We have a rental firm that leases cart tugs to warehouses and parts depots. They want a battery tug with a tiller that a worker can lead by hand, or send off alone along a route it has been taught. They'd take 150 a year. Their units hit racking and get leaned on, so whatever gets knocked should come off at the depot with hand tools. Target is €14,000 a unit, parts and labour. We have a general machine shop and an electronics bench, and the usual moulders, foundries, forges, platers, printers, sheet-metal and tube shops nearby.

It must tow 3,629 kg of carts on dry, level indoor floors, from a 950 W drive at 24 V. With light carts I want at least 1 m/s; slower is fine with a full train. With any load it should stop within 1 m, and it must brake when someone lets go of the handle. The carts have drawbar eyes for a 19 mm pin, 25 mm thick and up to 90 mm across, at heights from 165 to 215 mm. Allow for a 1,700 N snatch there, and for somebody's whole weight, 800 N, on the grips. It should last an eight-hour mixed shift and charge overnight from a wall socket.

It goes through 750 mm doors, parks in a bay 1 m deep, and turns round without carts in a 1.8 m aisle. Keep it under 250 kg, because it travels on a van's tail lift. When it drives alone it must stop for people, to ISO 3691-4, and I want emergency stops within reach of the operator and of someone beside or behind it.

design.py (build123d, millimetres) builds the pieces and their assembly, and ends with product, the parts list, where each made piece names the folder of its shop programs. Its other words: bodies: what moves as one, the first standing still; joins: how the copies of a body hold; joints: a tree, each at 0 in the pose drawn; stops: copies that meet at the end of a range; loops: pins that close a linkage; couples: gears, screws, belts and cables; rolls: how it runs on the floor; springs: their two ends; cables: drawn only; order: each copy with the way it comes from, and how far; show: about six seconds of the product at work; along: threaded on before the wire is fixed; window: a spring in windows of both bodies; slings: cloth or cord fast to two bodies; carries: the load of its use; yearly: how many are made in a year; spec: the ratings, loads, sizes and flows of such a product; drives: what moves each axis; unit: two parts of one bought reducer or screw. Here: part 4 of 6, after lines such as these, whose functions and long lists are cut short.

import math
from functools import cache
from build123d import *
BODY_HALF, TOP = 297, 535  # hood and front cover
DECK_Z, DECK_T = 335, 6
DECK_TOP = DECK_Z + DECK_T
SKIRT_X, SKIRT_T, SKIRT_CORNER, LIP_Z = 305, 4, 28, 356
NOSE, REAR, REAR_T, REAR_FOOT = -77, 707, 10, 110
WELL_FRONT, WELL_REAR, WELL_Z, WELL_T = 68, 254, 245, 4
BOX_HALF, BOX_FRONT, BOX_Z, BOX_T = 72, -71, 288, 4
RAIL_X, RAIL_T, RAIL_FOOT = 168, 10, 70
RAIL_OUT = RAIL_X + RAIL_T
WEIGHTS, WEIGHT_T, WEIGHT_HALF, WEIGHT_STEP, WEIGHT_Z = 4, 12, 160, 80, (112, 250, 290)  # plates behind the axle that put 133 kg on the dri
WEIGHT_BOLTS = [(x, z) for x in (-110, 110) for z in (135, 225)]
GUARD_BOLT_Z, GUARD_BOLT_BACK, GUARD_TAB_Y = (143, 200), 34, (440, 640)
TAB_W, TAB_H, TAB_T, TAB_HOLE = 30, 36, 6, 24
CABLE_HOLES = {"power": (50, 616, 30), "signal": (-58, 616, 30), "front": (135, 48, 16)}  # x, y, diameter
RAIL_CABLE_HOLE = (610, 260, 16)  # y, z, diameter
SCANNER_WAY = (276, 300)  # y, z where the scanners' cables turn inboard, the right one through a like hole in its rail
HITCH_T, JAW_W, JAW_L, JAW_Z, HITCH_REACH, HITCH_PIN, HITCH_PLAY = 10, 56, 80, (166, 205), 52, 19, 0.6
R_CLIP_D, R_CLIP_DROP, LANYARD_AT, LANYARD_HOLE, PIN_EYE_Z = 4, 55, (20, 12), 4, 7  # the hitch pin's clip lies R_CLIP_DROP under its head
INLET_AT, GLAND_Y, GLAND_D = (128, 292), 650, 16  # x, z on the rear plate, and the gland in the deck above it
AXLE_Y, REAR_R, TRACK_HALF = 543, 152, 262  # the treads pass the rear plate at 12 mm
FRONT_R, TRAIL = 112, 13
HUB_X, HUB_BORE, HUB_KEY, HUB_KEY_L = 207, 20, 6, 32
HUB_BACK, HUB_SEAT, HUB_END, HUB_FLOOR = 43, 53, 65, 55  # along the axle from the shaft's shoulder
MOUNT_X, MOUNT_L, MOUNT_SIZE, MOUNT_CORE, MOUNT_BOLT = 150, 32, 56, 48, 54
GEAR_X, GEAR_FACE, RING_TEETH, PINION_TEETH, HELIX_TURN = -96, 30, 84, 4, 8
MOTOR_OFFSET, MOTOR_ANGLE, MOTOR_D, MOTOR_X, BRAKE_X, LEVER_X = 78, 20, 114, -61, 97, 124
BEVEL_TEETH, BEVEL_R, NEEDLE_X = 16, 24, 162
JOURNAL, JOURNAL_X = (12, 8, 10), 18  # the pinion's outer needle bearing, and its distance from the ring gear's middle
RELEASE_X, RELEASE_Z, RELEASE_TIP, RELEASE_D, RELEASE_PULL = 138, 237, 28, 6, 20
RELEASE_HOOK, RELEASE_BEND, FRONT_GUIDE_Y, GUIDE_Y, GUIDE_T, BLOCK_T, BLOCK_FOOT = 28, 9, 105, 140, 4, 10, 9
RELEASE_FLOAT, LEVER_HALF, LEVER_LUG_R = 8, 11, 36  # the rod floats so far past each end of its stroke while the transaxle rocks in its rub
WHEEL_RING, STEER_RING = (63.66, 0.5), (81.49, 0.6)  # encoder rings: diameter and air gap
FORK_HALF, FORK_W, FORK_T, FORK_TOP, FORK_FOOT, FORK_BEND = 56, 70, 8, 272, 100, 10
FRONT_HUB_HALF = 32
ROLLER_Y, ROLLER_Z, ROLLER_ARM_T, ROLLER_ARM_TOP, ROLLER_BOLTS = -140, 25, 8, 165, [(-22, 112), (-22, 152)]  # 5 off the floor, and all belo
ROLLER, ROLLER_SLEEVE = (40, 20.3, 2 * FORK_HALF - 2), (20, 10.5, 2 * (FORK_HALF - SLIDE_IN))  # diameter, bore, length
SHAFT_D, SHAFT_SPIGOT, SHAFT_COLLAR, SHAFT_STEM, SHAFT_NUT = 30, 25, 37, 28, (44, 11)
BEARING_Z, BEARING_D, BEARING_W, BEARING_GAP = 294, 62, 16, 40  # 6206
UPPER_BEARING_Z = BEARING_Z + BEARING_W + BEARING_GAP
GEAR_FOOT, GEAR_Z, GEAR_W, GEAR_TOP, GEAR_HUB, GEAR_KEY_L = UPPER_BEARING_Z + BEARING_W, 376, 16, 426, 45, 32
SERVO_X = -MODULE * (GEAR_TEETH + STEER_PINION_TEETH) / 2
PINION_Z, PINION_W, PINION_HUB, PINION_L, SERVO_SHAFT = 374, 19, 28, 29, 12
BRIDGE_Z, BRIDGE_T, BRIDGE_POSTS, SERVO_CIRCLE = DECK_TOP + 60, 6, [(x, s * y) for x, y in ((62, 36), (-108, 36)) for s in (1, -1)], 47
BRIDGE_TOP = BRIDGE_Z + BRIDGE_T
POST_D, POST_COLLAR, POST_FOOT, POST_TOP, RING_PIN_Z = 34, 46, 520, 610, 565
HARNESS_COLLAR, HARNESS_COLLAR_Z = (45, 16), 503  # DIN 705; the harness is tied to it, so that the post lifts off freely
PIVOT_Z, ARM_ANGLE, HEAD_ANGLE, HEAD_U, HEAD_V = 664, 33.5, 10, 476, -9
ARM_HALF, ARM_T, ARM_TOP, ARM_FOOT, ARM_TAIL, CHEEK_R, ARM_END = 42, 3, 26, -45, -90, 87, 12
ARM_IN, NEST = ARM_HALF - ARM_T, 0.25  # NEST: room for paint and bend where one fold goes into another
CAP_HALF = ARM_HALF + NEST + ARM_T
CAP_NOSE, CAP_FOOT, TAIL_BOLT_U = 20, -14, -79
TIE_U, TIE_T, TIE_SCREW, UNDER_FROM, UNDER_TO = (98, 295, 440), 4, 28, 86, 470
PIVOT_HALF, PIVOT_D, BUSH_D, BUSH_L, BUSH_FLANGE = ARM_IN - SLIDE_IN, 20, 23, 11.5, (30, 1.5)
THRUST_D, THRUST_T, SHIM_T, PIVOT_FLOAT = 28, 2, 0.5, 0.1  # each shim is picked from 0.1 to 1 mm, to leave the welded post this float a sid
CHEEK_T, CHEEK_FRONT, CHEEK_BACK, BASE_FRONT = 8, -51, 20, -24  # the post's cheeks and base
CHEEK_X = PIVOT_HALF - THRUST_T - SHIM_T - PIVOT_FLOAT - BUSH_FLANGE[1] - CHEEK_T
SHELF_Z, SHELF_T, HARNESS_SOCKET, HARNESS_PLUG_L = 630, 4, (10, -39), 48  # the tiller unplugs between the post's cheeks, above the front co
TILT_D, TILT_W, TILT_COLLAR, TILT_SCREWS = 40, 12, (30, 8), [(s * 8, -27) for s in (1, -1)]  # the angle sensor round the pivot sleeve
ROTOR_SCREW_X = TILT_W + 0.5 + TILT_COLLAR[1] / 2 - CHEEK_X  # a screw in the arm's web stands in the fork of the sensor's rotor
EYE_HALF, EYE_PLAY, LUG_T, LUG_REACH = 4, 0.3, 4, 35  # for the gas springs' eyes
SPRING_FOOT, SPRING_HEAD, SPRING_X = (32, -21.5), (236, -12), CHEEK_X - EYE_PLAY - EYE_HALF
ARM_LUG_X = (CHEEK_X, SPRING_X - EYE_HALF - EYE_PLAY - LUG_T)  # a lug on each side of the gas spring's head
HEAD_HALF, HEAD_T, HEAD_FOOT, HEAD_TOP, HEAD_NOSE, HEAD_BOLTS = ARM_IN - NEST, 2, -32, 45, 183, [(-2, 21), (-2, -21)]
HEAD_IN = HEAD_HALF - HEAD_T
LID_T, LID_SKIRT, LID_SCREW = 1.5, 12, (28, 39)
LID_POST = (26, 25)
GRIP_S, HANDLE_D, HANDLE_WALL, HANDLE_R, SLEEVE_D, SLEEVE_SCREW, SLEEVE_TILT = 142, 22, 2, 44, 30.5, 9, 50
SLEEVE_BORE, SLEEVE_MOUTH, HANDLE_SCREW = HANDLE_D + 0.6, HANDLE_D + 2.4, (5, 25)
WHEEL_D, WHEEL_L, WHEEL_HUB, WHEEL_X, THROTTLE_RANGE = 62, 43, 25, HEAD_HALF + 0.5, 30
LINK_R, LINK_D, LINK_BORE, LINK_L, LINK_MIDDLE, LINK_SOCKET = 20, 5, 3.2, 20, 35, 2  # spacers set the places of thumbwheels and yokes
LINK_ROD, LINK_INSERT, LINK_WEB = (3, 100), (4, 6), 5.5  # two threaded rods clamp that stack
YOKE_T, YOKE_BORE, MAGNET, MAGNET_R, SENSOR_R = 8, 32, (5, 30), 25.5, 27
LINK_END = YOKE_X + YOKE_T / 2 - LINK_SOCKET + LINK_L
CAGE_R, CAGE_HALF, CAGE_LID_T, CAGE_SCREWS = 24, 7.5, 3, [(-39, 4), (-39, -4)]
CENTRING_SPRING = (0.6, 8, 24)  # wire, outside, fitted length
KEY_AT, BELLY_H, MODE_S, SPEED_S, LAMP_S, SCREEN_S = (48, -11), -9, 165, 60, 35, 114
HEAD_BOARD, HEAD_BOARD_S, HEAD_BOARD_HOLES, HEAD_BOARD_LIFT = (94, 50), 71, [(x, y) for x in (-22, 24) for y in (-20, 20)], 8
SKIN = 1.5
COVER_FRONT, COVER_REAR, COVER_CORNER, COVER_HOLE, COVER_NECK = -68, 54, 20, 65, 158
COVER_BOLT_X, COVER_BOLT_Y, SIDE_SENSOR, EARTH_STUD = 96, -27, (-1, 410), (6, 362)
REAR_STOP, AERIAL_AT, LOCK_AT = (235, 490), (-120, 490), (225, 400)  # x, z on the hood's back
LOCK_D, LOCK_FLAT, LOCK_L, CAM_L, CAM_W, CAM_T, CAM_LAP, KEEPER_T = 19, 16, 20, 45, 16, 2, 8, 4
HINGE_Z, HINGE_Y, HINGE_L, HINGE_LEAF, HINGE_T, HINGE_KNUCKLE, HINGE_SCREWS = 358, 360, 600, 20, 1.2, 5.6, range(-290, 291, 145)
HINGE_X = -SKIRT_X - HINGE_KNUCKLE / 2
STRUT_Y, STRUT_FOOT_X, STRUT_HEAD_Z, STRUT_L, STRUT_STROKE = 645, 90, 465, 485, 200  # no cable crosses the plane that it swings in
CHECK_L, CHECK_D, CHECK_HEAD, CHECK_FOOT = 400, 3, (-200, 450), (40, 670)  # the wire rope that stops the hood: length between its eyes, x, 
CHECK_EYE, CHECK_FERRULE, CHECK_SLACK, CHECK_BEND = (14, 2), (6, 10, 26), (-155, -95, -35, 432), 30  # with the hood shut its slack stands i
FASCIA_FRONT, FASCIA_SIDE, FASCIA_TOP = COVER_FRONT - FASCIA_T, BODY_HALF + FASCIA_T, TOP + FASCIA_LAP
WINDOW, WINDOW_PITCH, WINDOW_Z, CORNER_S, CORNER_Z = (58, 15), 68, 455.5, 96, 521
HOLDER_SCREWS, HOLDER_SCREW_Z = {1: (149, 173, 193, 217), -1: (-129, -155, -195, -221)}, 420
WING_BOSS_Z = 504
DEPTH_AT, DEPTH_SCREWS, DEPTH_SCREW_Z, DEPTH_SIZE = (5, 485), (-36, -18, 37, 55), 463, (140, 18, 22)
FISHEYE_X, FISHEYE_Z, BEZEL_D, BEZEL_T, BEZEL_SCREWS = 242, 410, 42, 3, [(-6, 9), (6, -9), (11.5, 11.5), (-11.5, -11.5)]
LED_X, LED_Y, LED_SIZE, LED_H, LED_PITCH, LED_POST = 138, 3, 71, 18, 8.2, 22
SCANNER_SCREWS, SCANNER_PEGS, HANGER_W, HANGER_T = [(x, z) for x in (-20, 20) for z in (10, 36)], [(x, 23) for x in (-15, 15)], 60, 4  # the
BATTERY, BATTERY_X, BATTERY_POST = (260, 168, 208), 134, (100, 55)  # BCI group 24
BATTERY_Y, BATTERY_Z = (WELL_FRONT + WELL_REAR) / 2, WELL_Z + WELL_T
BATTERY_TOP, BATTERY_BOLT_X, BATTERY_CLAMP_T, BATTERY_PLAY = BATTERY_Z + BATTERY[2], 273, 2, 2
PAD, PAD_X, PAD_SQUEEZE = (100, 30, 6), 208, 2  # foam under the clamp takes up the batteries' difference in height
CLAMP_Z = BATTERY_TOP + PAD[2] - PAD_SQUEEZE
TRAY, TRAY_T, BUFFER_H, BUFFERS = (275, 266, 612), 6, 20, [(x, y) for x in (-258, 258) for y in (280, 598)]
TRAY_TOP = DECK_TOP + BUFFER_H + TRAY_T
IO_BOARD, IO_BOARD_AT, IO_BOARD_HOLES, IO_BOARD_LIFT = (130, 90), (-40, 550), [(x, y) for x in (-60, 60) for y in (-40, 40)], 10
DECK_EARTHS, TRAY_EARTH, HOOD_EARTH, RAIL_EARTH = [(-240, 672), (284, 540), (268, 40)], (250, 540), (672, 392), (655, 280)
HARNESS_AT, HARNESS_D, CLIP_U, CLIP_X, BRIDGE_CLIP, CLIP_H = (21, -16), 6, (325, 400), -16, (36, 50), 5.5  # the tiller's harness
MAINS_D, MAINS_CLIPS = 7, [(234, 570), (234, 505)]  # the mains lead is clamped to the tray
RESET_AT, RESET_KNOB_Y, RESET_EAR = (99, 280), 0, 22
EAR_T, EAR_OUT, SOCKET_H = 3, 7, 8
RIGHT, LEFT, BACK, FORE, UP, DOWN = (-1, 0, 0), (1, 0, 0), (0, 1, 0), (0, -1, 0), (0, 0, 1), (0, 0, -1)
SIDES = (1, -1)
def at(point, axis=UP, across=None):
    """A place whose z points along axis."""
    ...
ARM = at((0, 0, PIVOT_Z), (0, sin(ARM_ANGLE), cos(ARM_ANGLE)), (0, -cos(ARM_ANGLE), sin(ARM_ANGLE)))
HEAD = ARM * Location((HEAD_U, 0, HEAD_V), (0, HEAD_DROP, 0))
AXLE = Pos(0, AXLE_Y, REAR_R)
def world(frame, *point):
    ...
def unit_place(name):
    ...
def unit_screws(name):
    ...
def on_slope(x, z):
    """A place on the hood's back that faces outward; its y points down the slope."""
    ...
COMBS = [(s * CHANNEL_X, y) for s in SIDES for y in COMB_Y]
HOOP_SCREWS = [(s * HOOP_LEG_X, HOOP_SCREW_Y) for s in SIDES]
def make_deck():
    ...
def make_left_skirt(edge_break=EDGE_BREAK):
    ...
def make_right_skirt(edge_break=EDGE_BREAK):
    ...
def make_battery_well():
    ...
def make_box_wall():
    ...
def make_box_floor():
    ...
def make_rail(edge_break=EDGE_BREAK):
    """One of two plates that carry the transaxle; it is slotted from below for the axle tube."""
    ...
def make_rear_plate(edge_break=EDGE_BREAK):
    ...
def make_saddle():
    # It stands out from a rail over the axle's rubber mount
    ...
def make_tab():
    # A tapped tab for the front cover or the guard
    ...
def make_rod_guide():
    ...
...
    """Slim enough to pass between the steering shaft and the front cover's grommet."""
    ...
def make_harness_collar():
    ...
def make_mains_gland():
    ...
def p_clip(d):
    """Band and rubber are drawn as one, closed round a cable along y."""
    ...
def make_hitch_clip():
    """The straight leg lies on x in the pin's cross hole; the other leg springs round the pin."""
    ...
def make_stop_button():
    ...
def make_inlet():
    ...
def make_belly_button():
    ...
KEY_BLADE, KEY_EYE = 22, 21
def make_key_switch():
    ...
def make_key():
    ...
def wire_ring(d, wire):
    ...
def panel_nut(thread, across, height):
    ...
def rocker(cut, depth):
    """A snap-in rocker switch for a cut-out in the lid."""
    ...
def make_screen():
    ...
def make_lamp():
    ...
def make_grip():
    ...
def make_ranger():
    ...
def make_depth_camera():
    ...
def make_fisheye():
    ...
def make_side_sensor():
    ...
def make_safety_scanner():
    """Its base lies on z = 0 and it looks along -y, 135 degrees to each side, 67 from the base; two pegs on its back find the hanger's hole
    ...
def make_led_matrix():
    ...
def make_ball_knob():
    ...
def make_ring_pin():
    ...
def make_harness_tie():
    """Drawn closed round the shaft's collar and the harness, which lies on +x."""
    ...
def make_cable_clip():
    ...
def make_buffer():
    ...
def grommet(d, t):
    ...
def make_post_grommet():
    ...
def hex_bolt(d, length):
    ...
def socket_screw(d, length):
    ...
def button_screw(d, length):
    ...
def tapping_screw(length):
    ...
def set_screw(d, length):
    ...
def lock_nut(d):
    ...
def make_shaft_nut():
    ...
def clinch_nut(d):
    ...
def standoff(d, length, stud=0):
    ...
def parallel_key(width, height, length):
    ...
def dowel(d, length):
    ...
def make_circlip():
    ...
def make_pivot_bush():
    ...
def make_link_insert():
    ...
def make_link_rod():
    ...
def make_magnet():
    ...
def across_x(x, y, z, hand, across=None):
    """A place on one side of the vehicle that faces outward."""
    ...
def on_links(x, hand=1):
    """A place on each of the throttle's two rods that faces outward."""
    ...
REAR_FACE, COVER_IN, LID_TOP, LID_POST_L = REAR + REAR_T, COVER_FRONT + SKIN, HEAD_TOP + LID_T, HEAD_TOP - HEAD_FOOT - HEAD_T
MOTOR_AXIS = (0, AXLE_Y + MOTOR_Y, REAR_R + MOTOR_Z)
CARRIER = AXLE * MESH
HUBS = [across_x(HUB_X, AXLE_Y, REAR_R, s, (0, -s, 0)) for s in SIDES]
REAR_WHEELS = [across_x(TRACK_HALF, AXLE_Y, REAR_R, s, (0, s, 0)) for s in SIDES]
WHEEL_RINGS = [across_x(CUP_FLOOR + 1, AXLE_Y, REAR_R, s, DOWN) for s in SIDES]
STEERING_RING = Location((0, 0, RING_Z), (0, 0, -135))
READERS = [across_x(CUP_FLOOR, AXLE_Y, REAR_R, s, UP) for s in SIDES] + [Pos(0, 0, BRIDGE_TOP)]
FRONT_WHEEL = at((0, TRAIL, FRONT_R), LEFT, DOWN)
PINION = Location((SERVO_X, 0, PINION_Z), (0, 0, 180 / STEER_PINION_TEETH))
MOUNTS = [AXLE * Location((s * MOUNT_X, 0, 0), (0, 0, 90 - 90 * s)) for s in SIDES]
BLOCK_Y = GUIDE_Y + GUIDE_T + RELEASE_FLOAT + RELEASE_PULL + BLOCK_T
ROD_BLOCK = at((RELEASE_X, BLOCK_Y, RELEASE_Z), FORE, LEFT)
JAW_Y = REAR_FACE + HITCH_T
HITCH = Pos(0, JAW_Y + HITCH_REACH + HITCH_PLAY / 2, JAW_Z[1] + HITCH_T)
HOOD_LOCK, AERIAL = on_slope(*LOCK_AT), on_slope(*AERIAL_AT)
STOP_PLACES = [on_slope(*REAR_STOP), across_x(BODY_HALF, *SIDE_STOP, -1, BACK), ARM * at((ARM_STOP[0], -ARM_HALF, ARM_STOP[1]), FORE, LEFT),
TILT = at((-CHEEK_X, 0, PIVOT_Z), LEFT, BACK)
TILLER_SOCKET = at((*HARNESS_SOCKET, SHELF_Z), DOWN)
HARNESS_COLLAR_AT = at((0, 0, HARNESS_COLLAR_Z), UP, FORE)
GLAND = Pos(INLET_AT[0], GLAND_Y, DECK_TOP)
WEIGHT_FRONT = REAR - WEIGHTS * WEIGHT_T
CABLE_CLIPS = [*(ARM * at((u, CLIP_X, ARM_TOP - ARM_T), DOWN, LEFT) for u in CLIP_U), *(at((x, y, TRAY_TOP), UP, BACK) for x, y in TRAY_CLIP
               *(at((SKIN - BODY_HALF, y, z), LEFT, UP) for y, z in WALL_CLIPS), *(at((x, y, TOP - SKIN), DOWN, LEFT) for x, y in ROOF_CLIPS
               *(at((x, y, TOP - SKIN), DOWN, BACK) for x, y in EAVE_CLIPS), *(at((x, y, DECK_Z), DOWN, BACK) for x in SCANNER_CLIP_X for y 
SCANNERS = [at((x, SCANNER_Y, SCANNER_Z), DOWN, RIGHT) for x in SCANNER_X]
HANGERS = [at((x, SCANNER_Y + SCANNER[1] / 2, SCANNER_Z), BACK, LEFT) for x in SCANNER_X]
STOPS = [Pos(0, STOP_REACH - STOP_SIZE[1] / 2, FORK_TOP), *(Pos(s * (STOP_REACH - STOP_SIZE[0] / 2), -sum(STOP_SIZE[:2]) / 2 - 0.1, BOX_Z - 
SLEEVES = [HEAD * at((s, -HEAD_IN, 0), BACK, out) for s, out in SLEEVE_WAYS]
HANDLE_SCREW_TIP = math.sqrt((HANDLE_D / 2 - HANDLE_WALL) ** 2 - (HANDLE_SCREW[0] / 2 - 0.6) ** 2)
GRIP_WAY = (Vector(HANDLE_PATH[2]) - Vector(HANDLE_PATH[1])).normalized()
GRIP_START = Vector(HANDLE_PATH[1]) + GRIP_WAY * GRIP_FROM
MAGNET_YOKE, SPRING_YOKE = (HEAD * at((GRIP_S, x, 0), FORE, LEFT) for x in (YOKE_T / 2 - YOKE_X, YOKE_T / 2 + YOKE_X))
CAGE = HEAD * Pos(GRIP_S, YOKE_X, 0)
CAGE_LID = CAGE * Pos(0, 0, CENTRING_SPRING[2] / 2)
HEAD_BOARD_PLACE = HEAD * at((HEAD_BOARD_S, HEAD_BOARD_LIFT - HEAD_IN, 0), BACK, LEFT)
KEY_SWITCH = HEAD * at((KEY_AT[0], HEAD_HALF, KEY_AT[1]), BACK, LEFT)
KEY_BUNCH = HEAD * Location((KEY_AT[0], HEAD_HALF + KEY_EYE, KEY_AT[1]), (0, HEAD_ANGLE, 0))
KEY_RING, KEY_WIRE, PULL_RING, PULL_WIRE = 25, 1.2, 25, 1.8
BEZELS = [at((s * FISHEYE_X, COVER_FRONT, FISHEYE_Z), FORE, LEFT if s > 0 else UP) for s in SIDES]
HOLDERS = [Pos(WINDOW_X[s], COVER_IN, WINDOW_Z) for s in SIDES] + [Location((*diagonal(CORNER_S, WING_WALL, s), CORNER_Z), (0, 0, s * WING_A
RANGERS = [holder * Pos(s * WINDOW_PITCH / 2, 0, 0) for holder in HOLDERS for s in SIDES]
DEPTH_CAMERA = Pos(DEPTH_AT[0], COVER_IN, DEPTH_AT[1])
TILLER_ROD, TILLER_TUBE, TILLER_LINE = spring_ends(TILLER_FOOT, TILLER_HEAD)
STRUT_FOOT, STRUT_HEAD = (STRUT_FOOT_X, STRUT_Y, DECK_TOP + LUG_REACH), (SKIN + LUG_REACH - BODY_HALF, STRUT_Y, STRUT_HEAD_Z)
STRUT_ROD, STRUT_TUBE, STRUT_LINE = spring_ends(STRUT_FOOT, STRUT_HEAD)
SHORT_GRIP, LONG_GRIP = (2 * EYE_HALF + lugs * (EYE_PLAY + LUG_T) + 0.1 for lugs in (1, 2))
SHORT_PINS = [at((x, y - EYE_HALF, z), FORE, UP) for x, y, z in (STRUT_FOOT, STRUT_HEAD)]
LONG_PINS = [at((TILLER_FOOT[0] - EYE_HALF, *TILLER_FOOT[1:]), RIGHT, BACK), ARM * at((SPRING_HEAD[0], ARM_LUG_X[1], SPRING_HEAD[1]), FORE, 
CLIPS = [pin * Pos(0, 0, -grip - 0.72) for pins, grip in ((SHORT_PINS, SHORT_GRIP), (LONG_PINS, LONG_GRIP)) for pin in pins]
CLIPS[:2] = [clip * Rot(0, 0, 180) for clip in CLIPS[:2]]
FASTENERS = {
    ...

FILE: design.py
    "Pivot bolt": ("ISO4017 M12x110", [across_x(CAP_HALF + 2.5, 0, PIVOT_Z, -1)]),
    "Pivot nut": ("ISO10511 M12", [across_x(CAP_HALF + 2.5, 0, PIVOT_Z, 1)]),
    "Tail bolt": ("ISO4017 M6x16", [ARM * at((TAIL_BOLT_U, s * CAP_HALF, 0), (0, s, 0)) for s in SIDES]),
    "Tail nut": ("ISO10511 M6", [ARM * at((TAIL_BOLT_U, s * ARM_IN, 0), (0, -s, 0)) for s in SIDES]),
    "Head bolt": ("ISO4017 M6x10", [HEAD * at((a, s * ARM_HALF, h), (0, s, 0)) for s in SIDES for a, h in HEAD_BOLTS]),
    "Head nut": ("CLINCH M6", [HEAD * at((a, s * HEAD_IN, h), (0, -s, 0)) for s in SIDES for a, h in HEAD_BOLTS]),
    "Under screw": ("ISO7380 M4x6", [ARM * at((u, s * TIE_SCREW, ARM_FOOT), DOWN) for u in TIE_U for s in SIDES]),
    "Tilt sensor screw": ("ISO7380 M4x14", [TILT * at((x, y, -CHEEK_T), DOWN) for x, y in TILT_SCREWS]),
    "Rotor screw": ("ISO7380 M4x10", [ARM * Pos(0, ROTOR_SCREW_X, ARM_TOP)]),
    "Handle screw": ("ISO4026 M5x25", [tube * at((HANDLE_SCREW[1] - HANDLE_SCREW_TIP, 0, HEAD_IN + s * SLEEVE_SCREW), LEFT) for tube in SLEEVES for s in SIDES]),
    "Cage screw": ("TAPPING 2.9x9.5", [HEAD * at((s, x, HEAD_FOOT), DOWN) for s, x in CAGE_SCREW_AT]),
    "Cage lid screw": ("TAPPING 2.9x9.5", [CAGE_LID * Pos(s, x, CAGE_LID_T) for s, x in CAGE_SCREWS]),
    "Link nut": ("ISO10511 M3", on_links(LINK_END + LINK_WEB, -1)),
    "Lid post screw": ("ISO7380 M4x10", [HEAD * at((*LID_POST, HEAD_FOOT), DOWN)]),
    "Lid nut": ("CLINCH M3", [HEAD * at((HEAD_NOSE - HEAD_T, s * LID_SCREW[0], LID_SCREW[1]), RIGHT) for s in SIDES]),
    "Head board screw": ("ISO7380 M3x5", [HEAD_BOARD_PLACE * Pos(x, y, 1.6) for x, y in HEAD_BOARD_HOLES]),
    "Head wall screw": ("ISO7380 M3x6", [HEAD * at((s, -HEAD_HALF, h), FORE) for s, h in HEAD_BOARD_SCREWS]),
    "Lid screw": ("ISO7380 M3x6", [HEAD * at((HEAD_NOSE + LID_T, s * LID_SCREW[0], LID_SCREW[1]), LEFT) for s in SIDES]),
    "Cover bolt": ("ISO4017 M6x10", [at((s * COVER_BOLT_X, COVER_FRONT - 1.6, DECK_TOP + TAB_HOLE), FORE) for s in SIDES] + [across_x(BODY_HALF + 1.6, COVER_BOLT_Y, DECK_TOP + TAB_HOLE, s) for s in SIDES]),
    "Hoop screw": ("ISO4762 M5x10", [at((x, y, DECK_Z), DOWN) for x, y in HOOP_SCREWS]),
    "Earth screw": ("ISO7380 M4x8", [across_x(BODY_HALF, *EARTH_STUD, 1), across_x(BODY_HALF, *HOOD_EARTH, -1)]),
    "Earth nut": ("ISO10511 M4", [at((BODY_HALF - SKIN, *EARTH_STUD), RIGHT), at((SKIN - BODY_HALF, *HOOD_EARTH), LEFT)]),
    "Earth bolt": ("ISO4017 M6x8", [*(Pos(x, y, DECK_TOP) for x, y in DECK_EARTHS), at((RAIL_X, *RAIL_EARTH), RIGHT)]),
    "Tray earth screw": ("ISO4762 M4x8", [Pos(*TRAY_EARTH, TRAY_TOP)]),
    "Fascia nut": ("CLINCH M3", [at((x, COVER_IN, z), BACK) for x, z in FASCIA_SCREW_AT]),
    "Fascia screw": ("ISO7380 M3x8", [at((x, FASCIA_FRONT, z), FORE) for x, z in FASCIA_SCREW_AT]),
    "Holder screw": ("TAPPING 2.9x9.5", [at((x, COVER_FRONT, HOLDER_SCREW_Z), FORE) for s in SIDES for x in HOLDER_SCREWS[s]] + [Pos(x, y, TOP) for x, y in CORNER_SCREW_AT]),
    "Wing screw": ("TAPPING 2.9x9.5", [holder * at((0, 3, WING_BOSS_Z - CORNER_Z), BACK) for holder in HOLDERS[2:]]),
    "Camera screw": ("TAPPING 2.9x13", [at((x, FASCIA_FRONT, DEPTH_SCREW_Z), FORE) for x in DEPTH_SCREWS]),
    "Bezel screw": ("ISO7380 M2.5x10", [bezel * Pos(x, y, BEZEL_T) for bezel in BEZELS for x, y in BEZEL_SCREWS]),
    "Matrix screw": ("ISO7380 M3x8", [at((x, y, TOP - SKIN), DOWN) for x, y in LED_SCREW_AT]),

    "Lip screw": ("ISO7380 M4x6", [across_x(SKIRT_X + HINGE_T, HINGE_Y + y, HINGE_Z - 11, -1) for y in HINGE_SCREWS]),
    "Hood screw": ("ISO7380 M4x16", [across_x(SKIRT_X + HINGE_T, HINGE_Y + y, HINGE_BAR_Z, -1) for y in HINGE_SCREWS]),
    "Hood nut": ("ISO10511 M4", [at((SKIN - BODY_HALF, HINGE_Y + y, HINGE_BAR_Z), LEFT) for y in HINGE_SCREWS]),
    "Bracket screw": ("ISO7380 M4x6", [across_x(BODY_HALF, BRACKET_Y + y, STRUT_HEAD_Z + z, -1) for y, z in BRACKET_SCREWS]),  # set with thread lock, as they carry the strut's push
    "Check screw": ("ISO7380 M6x12", [on_slope(*CHECK_HEAD)]),
    "Check nut": ("ISO10511 M6", [CHECK_EYES[0] * Pos(0, 0, CHECK_EYE[1])]),
    "Check bolt, thread lock": ("ISO4017 M6x8", [CHECK_EYES[1] * Pos(0, 0, CHECK_EYE[1])]),
    "Scanner screw, thread lock": ("ISO7380 M5x12", [hanger * Pos(x, z, HANGER_T) for hanger in HANGERS for x, z in SCANNER_SCREWS]),
    "Battery bolt": ("ISO4017 M6x10", [Pos(s * BATTERY_BOLT_X, BATTERY_Y, CLAMP_Z + BATTERY_CLAMP_T) for s in SIDES]),
    "Tray screw": ("ISO7380 M6x12", [Pos(x, y, TRAY_TOP) for x, y in BUFFERS]),
    "Unit screw": ("ISO4762 M4x10", [Pos(x, y, z + EAR_T) for name in TRAY_UNITS for x, y, z in unit_screws(name)]),
    "Sensor hub nut": ("ISO10511 M4", [at((x, y, z - EAR_T), DOWN) for x, y, z in unit_screws("Sensor hub")]),
    "Reset screw": ("ISO4762 M4x8", [at((RESET_AT[0], WELL_FRONT - EAR_T, RESET_AT[1] + s * RESET_EAR), FORE) for s in SIDES]),
    "Board screw": ("ISO7380 M3x6", [Pos(x, y, TRAY_TOP + IO_BOARD_LIFT + 1.6) for x, y in IO_POSTS]),
}


def fastener(name):
    """The copies of one use, placed."""
    standard, places = FASTENERS[name]
    kind, size = standard.split()
    sizes = [float(v) for v in size.lstrip("M").split("x")]
    model = {"ISO4017": hex_bolt, "ISO4762": socket_screw, "ISO7380": button_screw, "ISO4026": set_screw, "ISO10511": lock_nut, "CLINCH": clinch_nut, "TAPPING": lambda d, length: tapping_screw(length)}[kind](*sizes)
    return [place * model for place in places]


def each(places, piece):
    return [place * piece for place in places]


if __name__ == "__main__":
    assembly = Compound(children=[
        Location() * make_deck(),  # Deck-1
        Location() * make_left_skirt(),  # Left skirt-1
        Location() * make_right_skirt(),  # Right skirt-1
        Location() * make_battery_well(),  # Battery well-1
        Location() * make_box_wall(),  # Box wall-1
        Pos(0, 0, BOX_Z) * make_box_floor(),  # Box floor-1
        *each([Pos(RAIL_X, 0, 0), Pos(-RAIL_OUT, 0, 0)], make_rail()),  # Rail
        Pos(0, REAR, 0) * make_rear_plate(),  # Rear plate-1
        *each([mount * Pos(0, 0, MOUNT_SIZE / 2) for mount in MOUNTS], make_saddle()),  # Saddle
        *each([at((s * COVER_BOLT_X, COVER_IN + TAB_T, DECK_TOP), FORE, LEFT) for s in SIDES] + [across_x(BODY_HALF - SKIN - TAB_T, COVER_BOLT_Y, DECK_TOP, s, (0, s, 0)) for s in SIDES]
              + [at((s * RAIL_X, y, RAIL_FOOT), UP, (0, s, 0)) for s in SIDES for y in GUARD_TAB_Y], make_tab()),  # Tab
        *each([at((RELEASE_X, y, RELEASE_Z), BACK, LEFT) for y in (GUIDE_Y, BLOCK_Y + RELEASE_FLOAT, FRONT_GUIDE_Y)], make_rod_guide()),  # Rod guide
        *each(STOPS, make_steering_stop()),  # Steering stop
        *each([at((STRUT_FOOT[0], STRUT_Y + EYE_HALF + EYE_PLAY + LUG_T, STRUT_FOOT[2]), FORE, LEFT), *(ARM * at((SPRING_HEAD[0], x, SPRING_HEAD[1]), BACK, LEFT) for x in ARM_LUG_X)], make_lug()),  # Lug
        Pos(LOCK_AT[0] + CAM_L - CAM_LAP, 0, 0) * make_keeper(),  # Keeper-1
        *each(HANGERS, make_scanner_hanger()),  # Scanner hanger
        Location() * make_drive_guard(),  # Drive guard-1
        *each(MOUNTS, make_axle_clamp()),  # Axle clamp
        *each([Pos(0, REAR - k * WEIGHT_T, 0) for k in range(WEIGHTS)], make_traction_weight()),  # Traction weight
        *each([at((x, WEIGHT_FRONT, z), FORE) for x, z in WEIGHT_BOLTS], ring(20, 10.5, 2)),  # Weight washer
        Pos(0, REAR_FACE, 0) * make_hitch_plate(),  # Hitch plate-1
        *each([Pos(0, JAW_Y, z) for z in JAW_Z], make_hitch_jaw()),  # Hitch jaw
        HITCH * make_hitch_pin(),  # Hitch pin-1
        HITCH * Pos(0, 0, -R_CLIP_DROP) * make_hitch_clip(),  # Hitch clip-1
        Pos(RELEASE_X, 0, RELEASE_Z) * make_release_rod(),  # Release rod-1
        at((RELEASE_X, RELEASE_TIP + 11, RELEASE_Z), FORE) * make_ball_knob(),  # Ball knob-1
        ROD_BLOCK * make_rod_block(),  # Rod block-1

        AXLE * make_transaxle_case(),  # Transaxle case-1
        AXLE * make_transaxle_cover(),  # Transaxle cover-1
        at((MOTOR_X, *MOTOR_AXIS[1:]), LEFT, UP) * make_traction_motor(),  # Traction motor-1
        CARRIER * Pos(MOTOR_OFFSET, 0, 0) * make_traction_armature(),  # Traction armature-1
        at((BRAKE_X, *MOTOR_AXIS[1:]), LEFT, (0, 1, -1)) * make_traction_brake(),  # Traction brake-1
        at((LEVER_X, *MOTOR_AXIS[1:]), LEFT, UP) * make_brake_lever(),  # Brake lever-1
        CARRIER * make_ring_gear(),  # Ring gear-1
        *each([CARRIER, CARRIER * Rot(180, 0, 0)], make_side_gear()),  # Side gear
        *each([CARRIER * at((0, 0, 0), (s, 0, 0), UP) * Rot(0, 0, 180 / BEVEL_TEETH) for s in SIDES], make_spider_gear()),  # Spider gear
        HUBS[0] * make_long_shaft(),  # Long half shaft-1
        HUBS[1] * make_short_shaft(),  # Short half shaft-1
        *each([across_x(x, AXLE_Y, REAR_R, s) for s in SIDES for x in (NEEDLE_X - 2, s * GEAR_X + 32)], make_needle_bearing()),  # Needle bearing
        at((GEAR_X - JOURNAL_X, *MOTOR_AXIS[1:]), RIGHT) * ring(*JOURNAL),  # Pinion bearing-1
        *each([across_x(NEEDLE_X + 19, AXLE_Y, REAR_R, s) for s in SIDES], make_shaft_seal()),  # Shaft seal
        *each(MOUNTS, make_axle_mount()),  # Axle mount
        *each(WHEEL_RINGS, make_wheel_encoder_ring()),  # Wheel encoder ring
        *each(READERS[:2], encoder_reader(WHEEL_RING)),  # Wheel encoder reader
        *each([hub * at((HUB_KEY_FLOOR, 0, HUB_KEY_Z), LEFT, UP) for hub in HUBS], parallel_key(HUB_KEY, HUB_KEY, HUB_KEY_L)),  # Hub key
        *each(HUBS, make_hub()),  # Hub
        *each([hub * Pos(0, 0, HUB_FLOOR) for hub in HUBS], ring(24, 8.4, 2)),  # Hub washer
        *each(REAR_WHEELS, make_rear_rim()),  # Rear rim
        *each(REAR_WHEELS, make_rear_tyre()),  # Rear tyre

        Location() * make_bearing_housing(),  # Bearing housing-1
        *each([Pos(0, 0, z) for z in (BEARING_Z, UPPER_BEARING_Z)], ring(BEARING_D, 41, BEARING_W)),  # Steering bearing outer
        *each([Pos(0, 0, z) for z in (BEARING_Z, UPPER_BEARING_Z)], ring(40.4, SHAFT_D, BEARING_W)),  # Steering bearing inner
        Pos(0, 0, BEARING_Z + BEARING_W) * make_outer_spacer(),  # Outer spacer-1
        Pos(0, 0, BEARING_Z + BEARING_W) * make_inner_spacer(),  # Inner spacer-1
        Pos(0, 0, BEARING_Z - 2) * make_circlip(),  # Circlip-1
        Location() * make_fork(),  # Fork-1
        *each([Pos(FORK_HALF, 0, 0), Pos(-FORK_HALF - ROLLER_ARM_T, 0, 0)], make_roller_arm()),  # Roller arm
        at((-ROLLER[2] / 2, ROLLER_Y, ROLLER_Z), LEFT) * make_roller(),  # Roller-1
        at((-ROLLER_SLEEVE[2] / 2, ROLLER_Y, ROLLER_Z), LEFT) * make_roller_sleeve(),  # Roller sleeve-1
        Location() * make_steering_shaft(),  # Steering shaft-1
        at((GEAR_KEY_FLOOR, 0, GEAR_KEY_Z), LEFT, UP) * parallel_key(8, 7, GEAR_KEY_L),  # Gear key-1
        Location() * make_steering_gear(),  # Steering gear-1
        Location() * make_gear_guard(),  # Gear guard-1
        Pos(0, 0, GEAR_TOP) * make_shaft_nut(),  # Shaft nut-1
        *each([Pos(x, y, DECK_TOP) for x, y in BRIDGE_POSTS], standoff(6, BRIDGE_Z - DECK_TOP, 8)),  # Bridge post
        Pos(0, 0, BRIDGE_Z) * make_motor_bridge(),  # Motor bridge-1
        at((*BRIDGE_CLIP, BRIDGE_TOP), UP, FORE) * p_clip(HARNESS_D),  # Harness clip-1
        HARNESS_COLLAR_AT * make_harness_collar(),  # Harness collar-1
        Pos(SERVO_X, 0, BRIDGE_TOP) * make_steering_motor(),  # Steering motor-1
        PINION * Pos(0, 0, BRIDGE_TOP - PINION_Z) * make_steering_motor_shaft(),  # Steering motor shaft-1
        PINION * make_steering_pinion(),  # Steering pinion-1
        STEERING_RING * make_steering_encoder_ring(),  # Steering encoder ring-1
        READERS[2] * encoder_reader(STEER_RING),  # Steering encoder reader-1
        FRONT_WHEEL * make_front_rim(),  # Front rim-1
        FRONT_WHEEL * make_front_tyre(),  # Front tyre-1
        *each([across_x(FRONT_HUB_HALF - 12, TRAIL, FRONT_R, s) for s in SIDES], ring(40, 25, 12)),  # Wheel bearing outer
        *each([across_x(FRONT_HUB_HALF - 12, TRAIL, FRONT_R, s) for s in SIDES], ring(24.4, 17, 12)),  # Wheel bearing inner
        *each([across_x(FRONT_HUB_HALF, TRAIL, FRONT_R, s) for s in SIDES], make_axle_bush()),  # Axle bush
        FRONT_WHEEL * make_axle_spacer(),  # Axle spacer-1
        *each([across_x(FORK_HALF, TRAIL, FRONT_R, s) for s in SIDES] + [across_x(FORK_HALF + ROLLER_ARM_T, ROLLER_Y, ROLLER_Z, s) for s in SIDES], ring(20, 10.5, 2)),  # Axle washer

        Location() * make_post(),  # Post-1
        Pos(0, 0, POST_TOP) * make_post_base(),  # Post base-1
        *each([Pos(x, 0, PIVOT_Z) for x in (CHEEK_X, -CHEEK_X - CHEEK_T)], make_post_cheek()),  # Post cheek
        Pos(0, 0, SHELF_Z) * make_socket_shelf(),  # Socket shelf-1
        TILLER_SOCKET * make_harness_socket(),  # Harness socket-1
        Pos(*HARNESS_SOCKET, SHELF_Z + SHELF_T) * panel_nut(16, 19, 3),  # Harness socket nut-1
        TILLER_SOCKET * make_harness_plug(),  # Harness plug-1
        at((0, -POST_D / 2, RING_PIN_Z), FORE, LEFT) * make_ring_pin(),  # Ring pin-1
        at((0, -POST_D / 2 - 6.5, RING_PIN_Z - (PULL_RING - PULL_WIRE) / 2 - 0.1), FORE) * wire_ring(PULL_RING, PULL_WIRE),  # Pull ring-1
        *each([across_x(CHEEK_X + CHEEK_T, 0, PIVOT_Z, s) for s in SIDES], make_pivot_bush()),  # Pivot bush
        at((-PIVOT_HALF, 0, PIVOT_Z), LEFT) * make_pivot_sleeve(),  # Pivot sleeve-1
        TILT * make_tilt_sensor(),  # Tilt sensor-1
        TILT * Rot(0, 0, -ARM_ANGLE) * make_tilt_rotor(),  # Tilt rotor-1
        *each([across_x(PIVOT_HALF - SHIM_T - THRUST_T, 0, PIVOT_Z, s) for s in SIDES], ring(THRUST_D, PIVOT_D + 0.1, THRUST_T)),  # Thrust washer
        *each([across_x(PIVOT_HALF - SHIM_T, 0, PIVOT_Z, s) for s in SIDES], ring(THRUST_D, PIVOT_D + 0.1, SHIM_T)),  # Pivot shim
        *each([across_x(CAP_HALF, 0, PIVOT_Z, s) for s in SIDES], ring(24, 13, 2.5)),  # Pivot washer
        ARM * make_arm(),  # Arm-1
        ARM * at((0, -ARM_IN, 0), FORE, LEFT) * make_cheek_segment(),  # Cheek segment-1
        ARM * make_tail_cap(),  # Tail cap-1
        ARM * Pos(ARM_TAIL, 0, ARM_TOP - ARM_T) * make_tail_pad(),  # Tail pad-1
        *each([ARM * Pos(u, 0, ARM_FOOT + SKIN) for u in TIE_U], make_arm_tie()),  # Arm tie
        ARM * Pos(0, 0, ARM_FOOT) * make_under_cover(),  # Under cover-1
        TILLER_ROD * gas_rod(80),  # Tiller spring rod-1
        TILLER_TUBE * gas_tube(245, 80),  # Tiller spring tube-1
        *each(SHORT_PINS, grooved_pin(SHORT_GRIP)),  # Short pin
        *each(LONG_PINS, grooved_pin(LONG_GRIP)),  # Long pin
        *each(CLIPS, make_e_clip()),  # Pin clip
        HEAD * make_head(),  # Head-1
        HEAD * make_head_lid(),  # Head lid-1
        *each(SLEEVES, make_handle_sleeve()),  # Handle sleeve
        HEAD * make_left_handle(),  # Left handle-1
        HEAD * make_right_handle(),  # Right handle-1
        *each([HEAD * at((0, s * (ARM_HALF + 0.5), 0), (0, s, 0)) for s in SIDES], make_handle_collar()),  # Handle collar
        *each([HEAD * at((GRIP_START.X, s * GRIP_START.Y, GRIP_START.Z), (GRIP_WAY.X, s * GRIP_WAY.Y, GRIP_WAY.Z)) for s in SIDES], make_grip()),  # Grip
        HEAD * at((GRIP_S, WHEEL_X, 0), BACK, LEFT) * make_thumbwheel(),  # Thumbwheel-1
        HEAD * at((GRIP_S, -WHEEL_X, 0), FORE, LEFT) * make_right_thumbwheel(),  # Right thumbwheel-1
        *each([place for s in SIDES for place in on_links(LINK_END - LINK_L, s)], ring(LINK_D, LINK_BORE, LINK_L)),  # Throttle link
        *each(on_links(-LINK_MIDDLE / 2), ring(LINK_D, LINK_BORE, LINK_MIDDLE)),  # Middle link
        *each(on_links(LINK_END + LINK_INSERT[1]), make_link_rod()),  # Link rod
        *each([place * Rot(180, 0, 0) for place in on_links(LINK_END)], make_link_insert()),  # Link insert
        MAGNET_YOKE * make_magnet_yoke(),  # Magnet yoke-1
        MAGNET_YOKE * at((-MAGNET_R, -MAGNET[1] / 2, YOKE_T / 2), BACK) * make_magnet(),  # Magnet-1
        SPRING_YOKE * make_spring_yoke(),  # Spring yoke-1
        CAGE * make_spring_cage(),  # Spring cage-1
        CAGE_LID * make_cage_lid(),  # Cage lid-1
        CAGE * Pos(-CAGE_R, 0, -CENTRING_SPRING[2] / 2) * make_centring_spring(),  # Centring spring-1
        HEAD * at((*LID_POST, LID_TOP), DOWN) * dowel(4, 8),  # Lid stud-1
        HEAD * Pos(*LID_POST, HEAD_FOOT + HEAD_T) * standoff(4, LID_POST_L),  # Lid post-1
        HEAD_BOARD_PLACE * make_head_board(),  # Head board-1
        *each([HEAD_BOARD_PLACE * Pos(x, y, -HEAD_BOARD_LIFT) for x, y in HEAD_BOARD_HOLES], standoff(3, HEAD_BOARD_LIFT)),  # Head board post
        HEAD * at((HEAD_NOSE, 0, BELLY_H), LEFT) * make_belly_button(),  # Belly button-1
        HEAD * at((HEAD_NOSE - HEAD_T, 0, BELLY_H), RIGHT, BACK) * panel_nut(22, 26, 2.5),  # Belly button nut-1
        KEY_SWITCH * make_key_switch(),  # Key switch-1
        KEY_SWITCH * Pos(0, 0, -HEAD_T - 2.5) * panel_nut(19, 22, 2.5),  # Key switch nut-1
        *each([KEY_SWITCH, KEY_BUNCH * Pos(0, 0, KEY_WIRE - KEY_RING - KEY_EYE - 3.1)], make_key()),  # Key
        KEY_BUNCH * at((0, 0, -(KEY_RING - KEY_WIRE) / 2 - 1.55), BACK) * wire_ring(KEY_RING, KEY_WIRE),  # Key ring-1

        HEAD * Pos(MODE_S, 0, LID_TOP) * rocker(MODE_CUT, 15),  # Mode switch-1
        HEAD * Pos(SPEED_S, 0, LID_TOP) * rocker(SPEED_CUT, 22),  # Speed switch-1
        HEAD * Pos(SCREEN_S, 0, LID_TOP) * make_screen(),  # Touchscreen-1
        HEAD * Pos(LAMP_S, 0, LID_TOP) * make_lamp(),  # Lamp-1

        Location() * make_front_cover(),  # Front cover-1
        Location() * make_cover_hoop(),  # Cover hoop-1
        *each([place * Pos(0, 0, -1.6) for place in FASTENERS["Cover bolt"][1]], ring(12, 6.4, 1.6)),  # Cover washer
        Location() * make_left_wing(),  # Left wing-1
        Location() * make_right_wing(),  # Right wing-1
        Location() * make_fascia_centre(),  # Fascia centre-1
        *each(BEZELS, make_bezel()),  # Bezel
        *each([bezel * Pos(0, 0, -SKIN) for bezel in BEZELS], make_fisheye()),  # Fisheye camera
        HOLDERS[0] * make_left_holder(),  # Left holder-1
        HOLDERS[1] * make_right_holder(),  # Right holder-1
        *each(HOLDERS[2:], make_corner_holder()),  # Corner holder
        *each(RANGERS[:4], make_ranger()),  # Front ranger
        *each(RANGERS[4:], make_ranger()),  # Corner ranger
        DEPTH_CAMERA * make_camera_holder(),  # Camera holder-1
        DEPTH_CAMERA * make_depth_camera(),  # Depth camera-1
        *each([across_x(BODY_HALF, *SIDE_SENSOR, s) for s in SIDES], make_side_sensor()),  # Side sensor
        *each([Pos(s * LED_X, LED_Y, TOP) for s in SIDES], make_led_case()),  # LED case
        *each([Pos(s * LED_X, LED_Y, TOP) for s in SIDES], make_led_matrix()),  # LED matrix
        Location() * make_hood(),  # Hood-1
        Pos(BODY_HALF - SKIN / 2, 0, DECK_TOP) * make_edge_trim(),  # Edge trim-1
        HOOD_LOCK * make_lock_barrel(),  # Hood lock barrel-1
        HOOD_LOCK * make_lock_plug(),  # Hood lock plug-1
        HOOD_LOCK * Pos(0, 0, -LOCK_L - 0.2) * make_lock_cam(),  # Hood lock cam-1
        HOOD_LOCK * Pos(0, 0, -SKIN - 3) * panel_nut(LOCK_D, 22, 3),  # Hood lock nut-1
        AERIAL * make_aerial(),  # Aerial-1
        AERIAL * Pos(0, 0, -SKIN - 4) * panel_nut(16, 22, 4),  # Aerial nut-1
        Pos(-SKIRT_X, HINGE_Y, HINGE_BAR_Z) * make_hinge_bar(),  # Hinge bar-1
        Pos(HINGE_X, HINGE_Y, HINGE_Z) * hinge_leaf(-1),  # Hinge fixed leaf-1
        Pos(HINGE_X, HINGE_Y, HINGE_Z) * hinge_leaf(1),  # Hinge moving leaf-1
        Pos(SKIN - BODY_HALF, BRACKET_Y, STRUT_HEAD_Z) * make_strut_bracket(),  # Strut bracket-1
        STRUT_ROD * gas_rod(STRUT_STROKE),  # Hood strut rod-1
        STRUT_TUBE * gas_tube(STRUT_L, STRUT_STROKE),  # Hood strut tube-1
        Location() * make_check_cable(),  # Check cable-1

        *each([Pos(s * BATTERY_X, BATTERY_Y, BATTERY_Z) for s in SIDES], make_battery()),  # Battery
        *each([Location((s * BATTERY_BOLT_X, BATTERY_Y, DECK_TOP), (0, 0, 30)) for s in SIDES], standoff(6, CLAMP_Z - DECK_TOP, 8)),  # Battery pillar
        Pos(0, BATTERY_Y, CLAMP_Z) * make_battery_clamp(),  # Battery clamp-1
        *each([Pos(s * PAD_X, BATTERY_Y, CLAMP_Z) for s in SIDES], make_battery_pad()),  # Battery pad
        *each([Pos(x, y, DECK_TOP) for x, y in BUFFERS], make_buffer()),  # Tray buffer
        Pos(0, 0, TRAY_TOP - TRAY_T) * make_tray(),  # Tray-1
        unit_place("Charger") * make_unit("Charger"),  # Charger-1
        unit_place("Main breaker") * make_unit("Main breaker"),  # Main breaker-1
        unit_place("Fuse block") * make_unit("Fuse block"),  # Fuse block-1
        *each([unit_place("Contactor"), unit_place("Second contactor")], make_unit("Contactor")),  # Contactor
        unit_place("Precharge resistor") * make_unit("Precharge resistor"),  # Precharge resistor-1
        unit_place("Traction controller") * make_unit("Traction controller"),  # Traction controller-1
        unit_place("Minus bus") * make_unit("Minus bus"),  # Minus bus-1
        unit_place("Safety relay") * make_unit("Safety relay"),  # Safety relay-1
        *each(SCANNERS, make_safety_scanner()),  # Safety scanner
        unit_place("Steering driver") * make_unit("Steering driver"),  # Steering driver-1
        unit_place("Converter") * make_unit("Converter"),  # Converter-1
        unit_place("Computer") * make_unit("Computer"),  # Computer-1
        unit_place("Radio") * make_unit("Radio"),  # Radio-1
        unit_place("Horn") * make_unit("Horn"),  # Horn-1
        unit_place("Sensor hub") * make_unit("Sensor hub"),  # Sensor hub-1
        *each([at((x, y, TOP), DOWN) for x, y, _ in unit_screws("Sensor hub")], dowel(4, 12)),  # Sensor hub stud
        *each([Pos(x, y, TRAY_TOP) for x, y in IO_POSTS], standoff(3, IO_BOARD_LIFT, 6)),  # Board post
        Pos(*IO_BOARD_AT, TRAY_TOP + IO_BOARD_LIFT) * make_io_board(),  # IO board-1
        at((RESET_AT[0], WELL_FRONT, RESET_AT[1]), FORE, LEFT) * make_reset_breaker(),  # Reset breaker-1
        *each(STOP_PLACES, make_stop_button()),  # Stop button
        *each([place * Pos(0, 0, -t - 5) for place, t in zip(STOP_PLACES, (SKIN, SKIN, ARM_T, SKIN))], panel_nut(22, 27, 5)),  # Stop button nut
        at((INLET_AT[0], REAR_FACE, INLET_AT[1]), BACK) * make_inlet(),  # Charge inlet-1
        at((INLET_AT[0], REAR, INLET_AT[1]), FORE) * panel_nut(40, 46, 5),  # Charge inlet nut-1
        Location() * make_mains_box(),  # Mains box-1
        GLAND * make_mains_gland(),  # Mains gland-1
        GLAND * Pos(0, 0, -DECK_T - 5) * panel_nut(GLAND_D, 22, 5),  # Mains gland nut-1
        *each([Pos(x, y, TRAY_TOP) for x, y in MAINS_CLIPS], p_clip(MAINS_D)),  # Mains clip
        *each([Pos(x, y, DECK_Z) for x, y, d in CABLE_HOLES.values() if d > 20], grommet(30, DECK_T)),  # Large grommet
        Pos(*CABLE_HOLES["front"][:2], DECK_Z) * grommet(16, DECK_T),  # Small grommet-1
        *each([*(across_x(RAIL_X, *RAIL_CABLE_HOLE[:2], s) for s in SIDES), across_x(RAIL_X, *SCANNER_WAY, -1)], grommet(RAIL_CABLE_HOLE[2], RAIL_T)),  # Rail grommet
        Pos(0, 0, TOP - SKIN) * make_post_grommet(),  # Post grommet-1
        *each([Pos(x, y, DECK_TOP) for x, y in COMBS], make_cable_comb()),  # Cable comb
        *each(CABLE_CLIPS, make_cable_clip()),  # Cable clip
        at((0, 0, HARNESS_COLLAR_Z + 9), UP, (*HARNESS_AT, 0)) * make_harness_tie(),  # Harness tie-1

        *fastener("Clamp bolt"),  # Clamp bolt
        *fastener("Guard bolt"),  # Guard bolt
        *fastener("Hitch bolt"),  # Hitch bolt
        *fastener("Weight bolt"),  # Weight bolt
        *fastener("Mains box screw"),  # Mains box screw
        *fastener("Clip screw"),  # Clip screw
        *fastener("Collar screw"),  # Collar screw
        *fastener("Reader screw"),  # Reader screw
        *fastener("Ring screw"),  # Ring screw
        *fastener("Wheel stud"),  # Wheel stud
        *fastener("Wheel nut"),  # Wheel nut
        *fastener("Hub screw"),  # Hub screw
        *fastener("Block screw"),  # Block screw
        *fastener("Housing screw"),  # Housing screw
        *fastener("Gear guard screw"),  # Gear guard screw
        *fastener("Comb screw"),  # Comb screw
        *fastener("Servo screw"),  # Servo screw
        *fastener("Pinion screw"),  # Pinion screw
        *fastener("Bridge screw"),  # Bridge screw
        *fastener("Axle bolt"),  # Axle bolt
        *fastener("Axle nut"),  # Axle nut
        *fastener("Roller arm bolt"),  # Roller arm bolt
        *fastener("Roller bolt"),  # Roller bolt
        *fastener("Roller nut"),  # Roller nut
        *fastener("Pivot bolt"),  # Pivot bolt
        *fastener("Pivot nut"),  # Pivot nut
        *fastener("Tail bolt"),  # Tail bolt
        *fastener("Tail nut"),  # Tail nut
        *fastener("Head bolt"),  # Head bolt
        *fastener("Head nut"),  # Head nut
        *fastener("Under screw"),  # Under screw
        *fastener("Tilt sensor screw"),  # Tilt sensor screw
        *fastener("Rotor screw"),  # Rotor screw
        *fastener("Handle screw"),  # Handle screw
        *fastener("Cage screw"),  # Cage screw
        *fastener("Cage lid screw"),  # Cage lid screw
        *fastener("Link nut"),  # Link nut
        *fastener("Lid post screw"),  # Lid post screw
        *fastener("Lid nut"),  # Lid nut
        *fastener("Head board screw"),  # Head board screw
        *fastener("Head wall screw"),  # Head wall screw
        *fastener("Lid screw"),  # Lid screw
        *fastener("Cover bolt"),  # Cover bolt
        *fastener("Hoop screw"),  # Hoop screw
        *fastener("Earth screw"),  # Earth screw
        *fastener("Earth nut"),  # Earth nut
        *fastener("Earth bolt"),  # Earth bolt
        *fastener("Tray earth screw"),  # Tray earth screw
        *fastener("Fascia nut"),  # Fascia nut
        *fastener("Fascia screw"),  # Fascia screw
        *fastener("Holder screw"),  # Holder screw
        *fastener("Wing screw"),  # Wing screw
        *fastener("Camera screw"),  # Camera screw
        *fastener("Bezel screw"),  # Bezel screw
        *fastener("Matrix screw"),  # Matrix screw
        *fastener("Lip screw"),  # Lip screw
        *fastener("Hood screw"),  # Hood screw
        *fastener("Hood nut"),  # Hood nut
        *fastener("Bracket screw"),  # Bracket screw
        *fastener("Check screw"),  # Check screw
        *fastener("Check nut"),  # Check nut
        *fastener("Check bolt, thread lock"),  # Check bolt, thread lock
        *fastener("Scanner screw, thread lock"),  # Scanner screw, thread lock
        *fastener("Battery bolt"),  # Battery bolt
        *fastener("Tray screw"),  # Tray screw
        *fastener("Unit screw"),  # Unit screw
        *fastener("Sensor hub nut"),  # Sensor hub nut
        *fastener("Reset screw"),  # Reset screw
        *fastener("Board screw"),  # Board screw
    ])


# ================================================================ the product
def copies(name, *numbers):
    """Names of copies: those numbered, or all of a fastener."""
    return [f"{name}-{k}" for k in numbers or range(1, len(FASTENERS[name][1]) + 1)]


def one(*names):
    return [f"{name}-1" for name in names]


def two(*names):
    return [f"{name}-{k}" for name in names for k in (1, 2)]


def way(frame, direction=UP):
    return [round(b - a, 6) for a, b in zip(world(frame, 0, 0, 0), world(frame, *direction))]


def put(names, direction=None, travel=60, **more):
    names = [names] if isinstance(names, str) else list(names)
    return {"put": names, **({"from": list(direction), "travel": travel} if direction else {}), **more}


def fit(name, *numbers):
    """The steps that put fasteners in, each along its own axis."""
    standard, places = FASTENERS[name]
    length = float(standard.rpartition("x")[2]) if "x" in standard else 10
    steps = {}
    for k in numbers or range(1, len(places) + 1):
        steps.setdefault(tuple(way(places[k - 1])), []).append(f"{name}-{k}")
    return [put(names, direction, length + 3) for direction, names in steps.items()]


def sides(name, travel=60, outward=1):
    return [put(f"{name}-{k}", (s * outward, 0, 0), travel) for k, s in ((1, 1), (2, -1))]


def group(name, *steps):
    return {"group": name, "steps": list(steps)}


def made(name, material, finish, **more):
    return {name: {"folder": name.lower().replace(" ", "_"), "material": material, "finish": finish, **more}}


def bought(name, what, material, finish, grams, **more):
    return {name: {"bought": what, "material": material, "finish": finish, "grams": grams, **more}}


def thread(d, pitch, start, end, male=False):
    return {"male": male, "d": d, "pitch": pitch, "from": list(start), "to": list(end)}


def axial(d, pitch, z0, z1, male=False):
    return thread(d, pitch, (0, 0, z0), (0, 0, z1), male)


S235, DC01, FREE, C45, NYLON = "mild steel S235", "steel DC01", "free-cutting steel 11SMnPb30", "steel C45", "PA12"
BLACK, YELLOW, MATT, ZINC = "#1b1c1f paint", "#fbcd08 paint", "#232325 plastic", "zinc steel"
TRANSAXLE = "transaxle with DC motor 24 V 950 W, gearbox 21:1, 114 N m rated and 260 N m peak at the axle, differential, and spring brake with a latching release lever"
SERVO = "brushless servo motor 24 V 60 W with planetary gearbox 50:1, 40 rpm, 12 N m, and between them an electromagnetic clutch 24 V 6 W, 0.7 N m, open without current"
HINGE, WHEEL_ENCODER, STEER_ENCODER = "piano hinge 40 x 1.2, 600 long, steel", "magnetic encoder ring and reader 64, bore 25, 6400 steps", "magnetic encoder ring and reader 81, bore 45, absolute 18 bit, for an air gap of 0.1 to 1"
TILLER_SPRING, HOOD_STRUT = "gas spring 8/18 with narrow eyes 15 x 8, stroke 80, length 245, 750 N with 30% progression, damped over its whole extension", "gas spring 8/18 with narrow eyes 15 x 8, stroke 200, length 485, 120 N, damped both ways"
REAR_WHEEL, FRONT_WHEEL_UNIT = "wheel 4.10/3.50-6, foam-filled stud tyre on a two-part steel rim", "wheel 2.80/2.50-4, foam-filled turf tyre on a steel rim"
STOP, INLET = "emergency stop button 22 mm, 40 mm head, 2 NC", "mains inlet 250 V 10 A with 4 A fuse, cap and earth contact"
BELLY, KEY_LOCK, DETENT = "palm button 22 mm, 40 mm head, 1 NC 1 NO, short body 20 deep with side leads", "key switch 19 mm, 24 V 4 A, with two keys", "detent pin 8 x 35 with ring, hardened stainless, 60 kN double shear"
RANGER_UNIT, TILT_UNIT = "solid-state lidar range module 5 V 0.6 W", "hollow-shaft Hall angle sensor with a driving fork, for a 20 mm shaft, two channels, 5 V"
CAM_LOCK, AERIAL_UNIT, SOCKET_UNIT = "keyed cam lock, barrel 19 x 20, with a loose 45 mm cam on a square drive", "puck aerial 2.4 and 5 GHz, M16 stud", "circular connector M12 A, 17 pins, for a panel, with moulded lead, 30 V, 1.5 A"
GLAND_UNIT = "cable gland M16 x 1.5 with 15 mm thread and locknut, for 5 to 10 mm cable"
BLACK_SCREWS, YELLOW_SCREWS = ("Under screw", "Lid screw", "Head wall screw", "Cage screw", "Lid post screw", "Guard bolt", "Lip screw", "Hood screw", "Tilt sensor screw", "Rotor screw"), ("Holder screw", "Bracket screw")

PIECES = {}
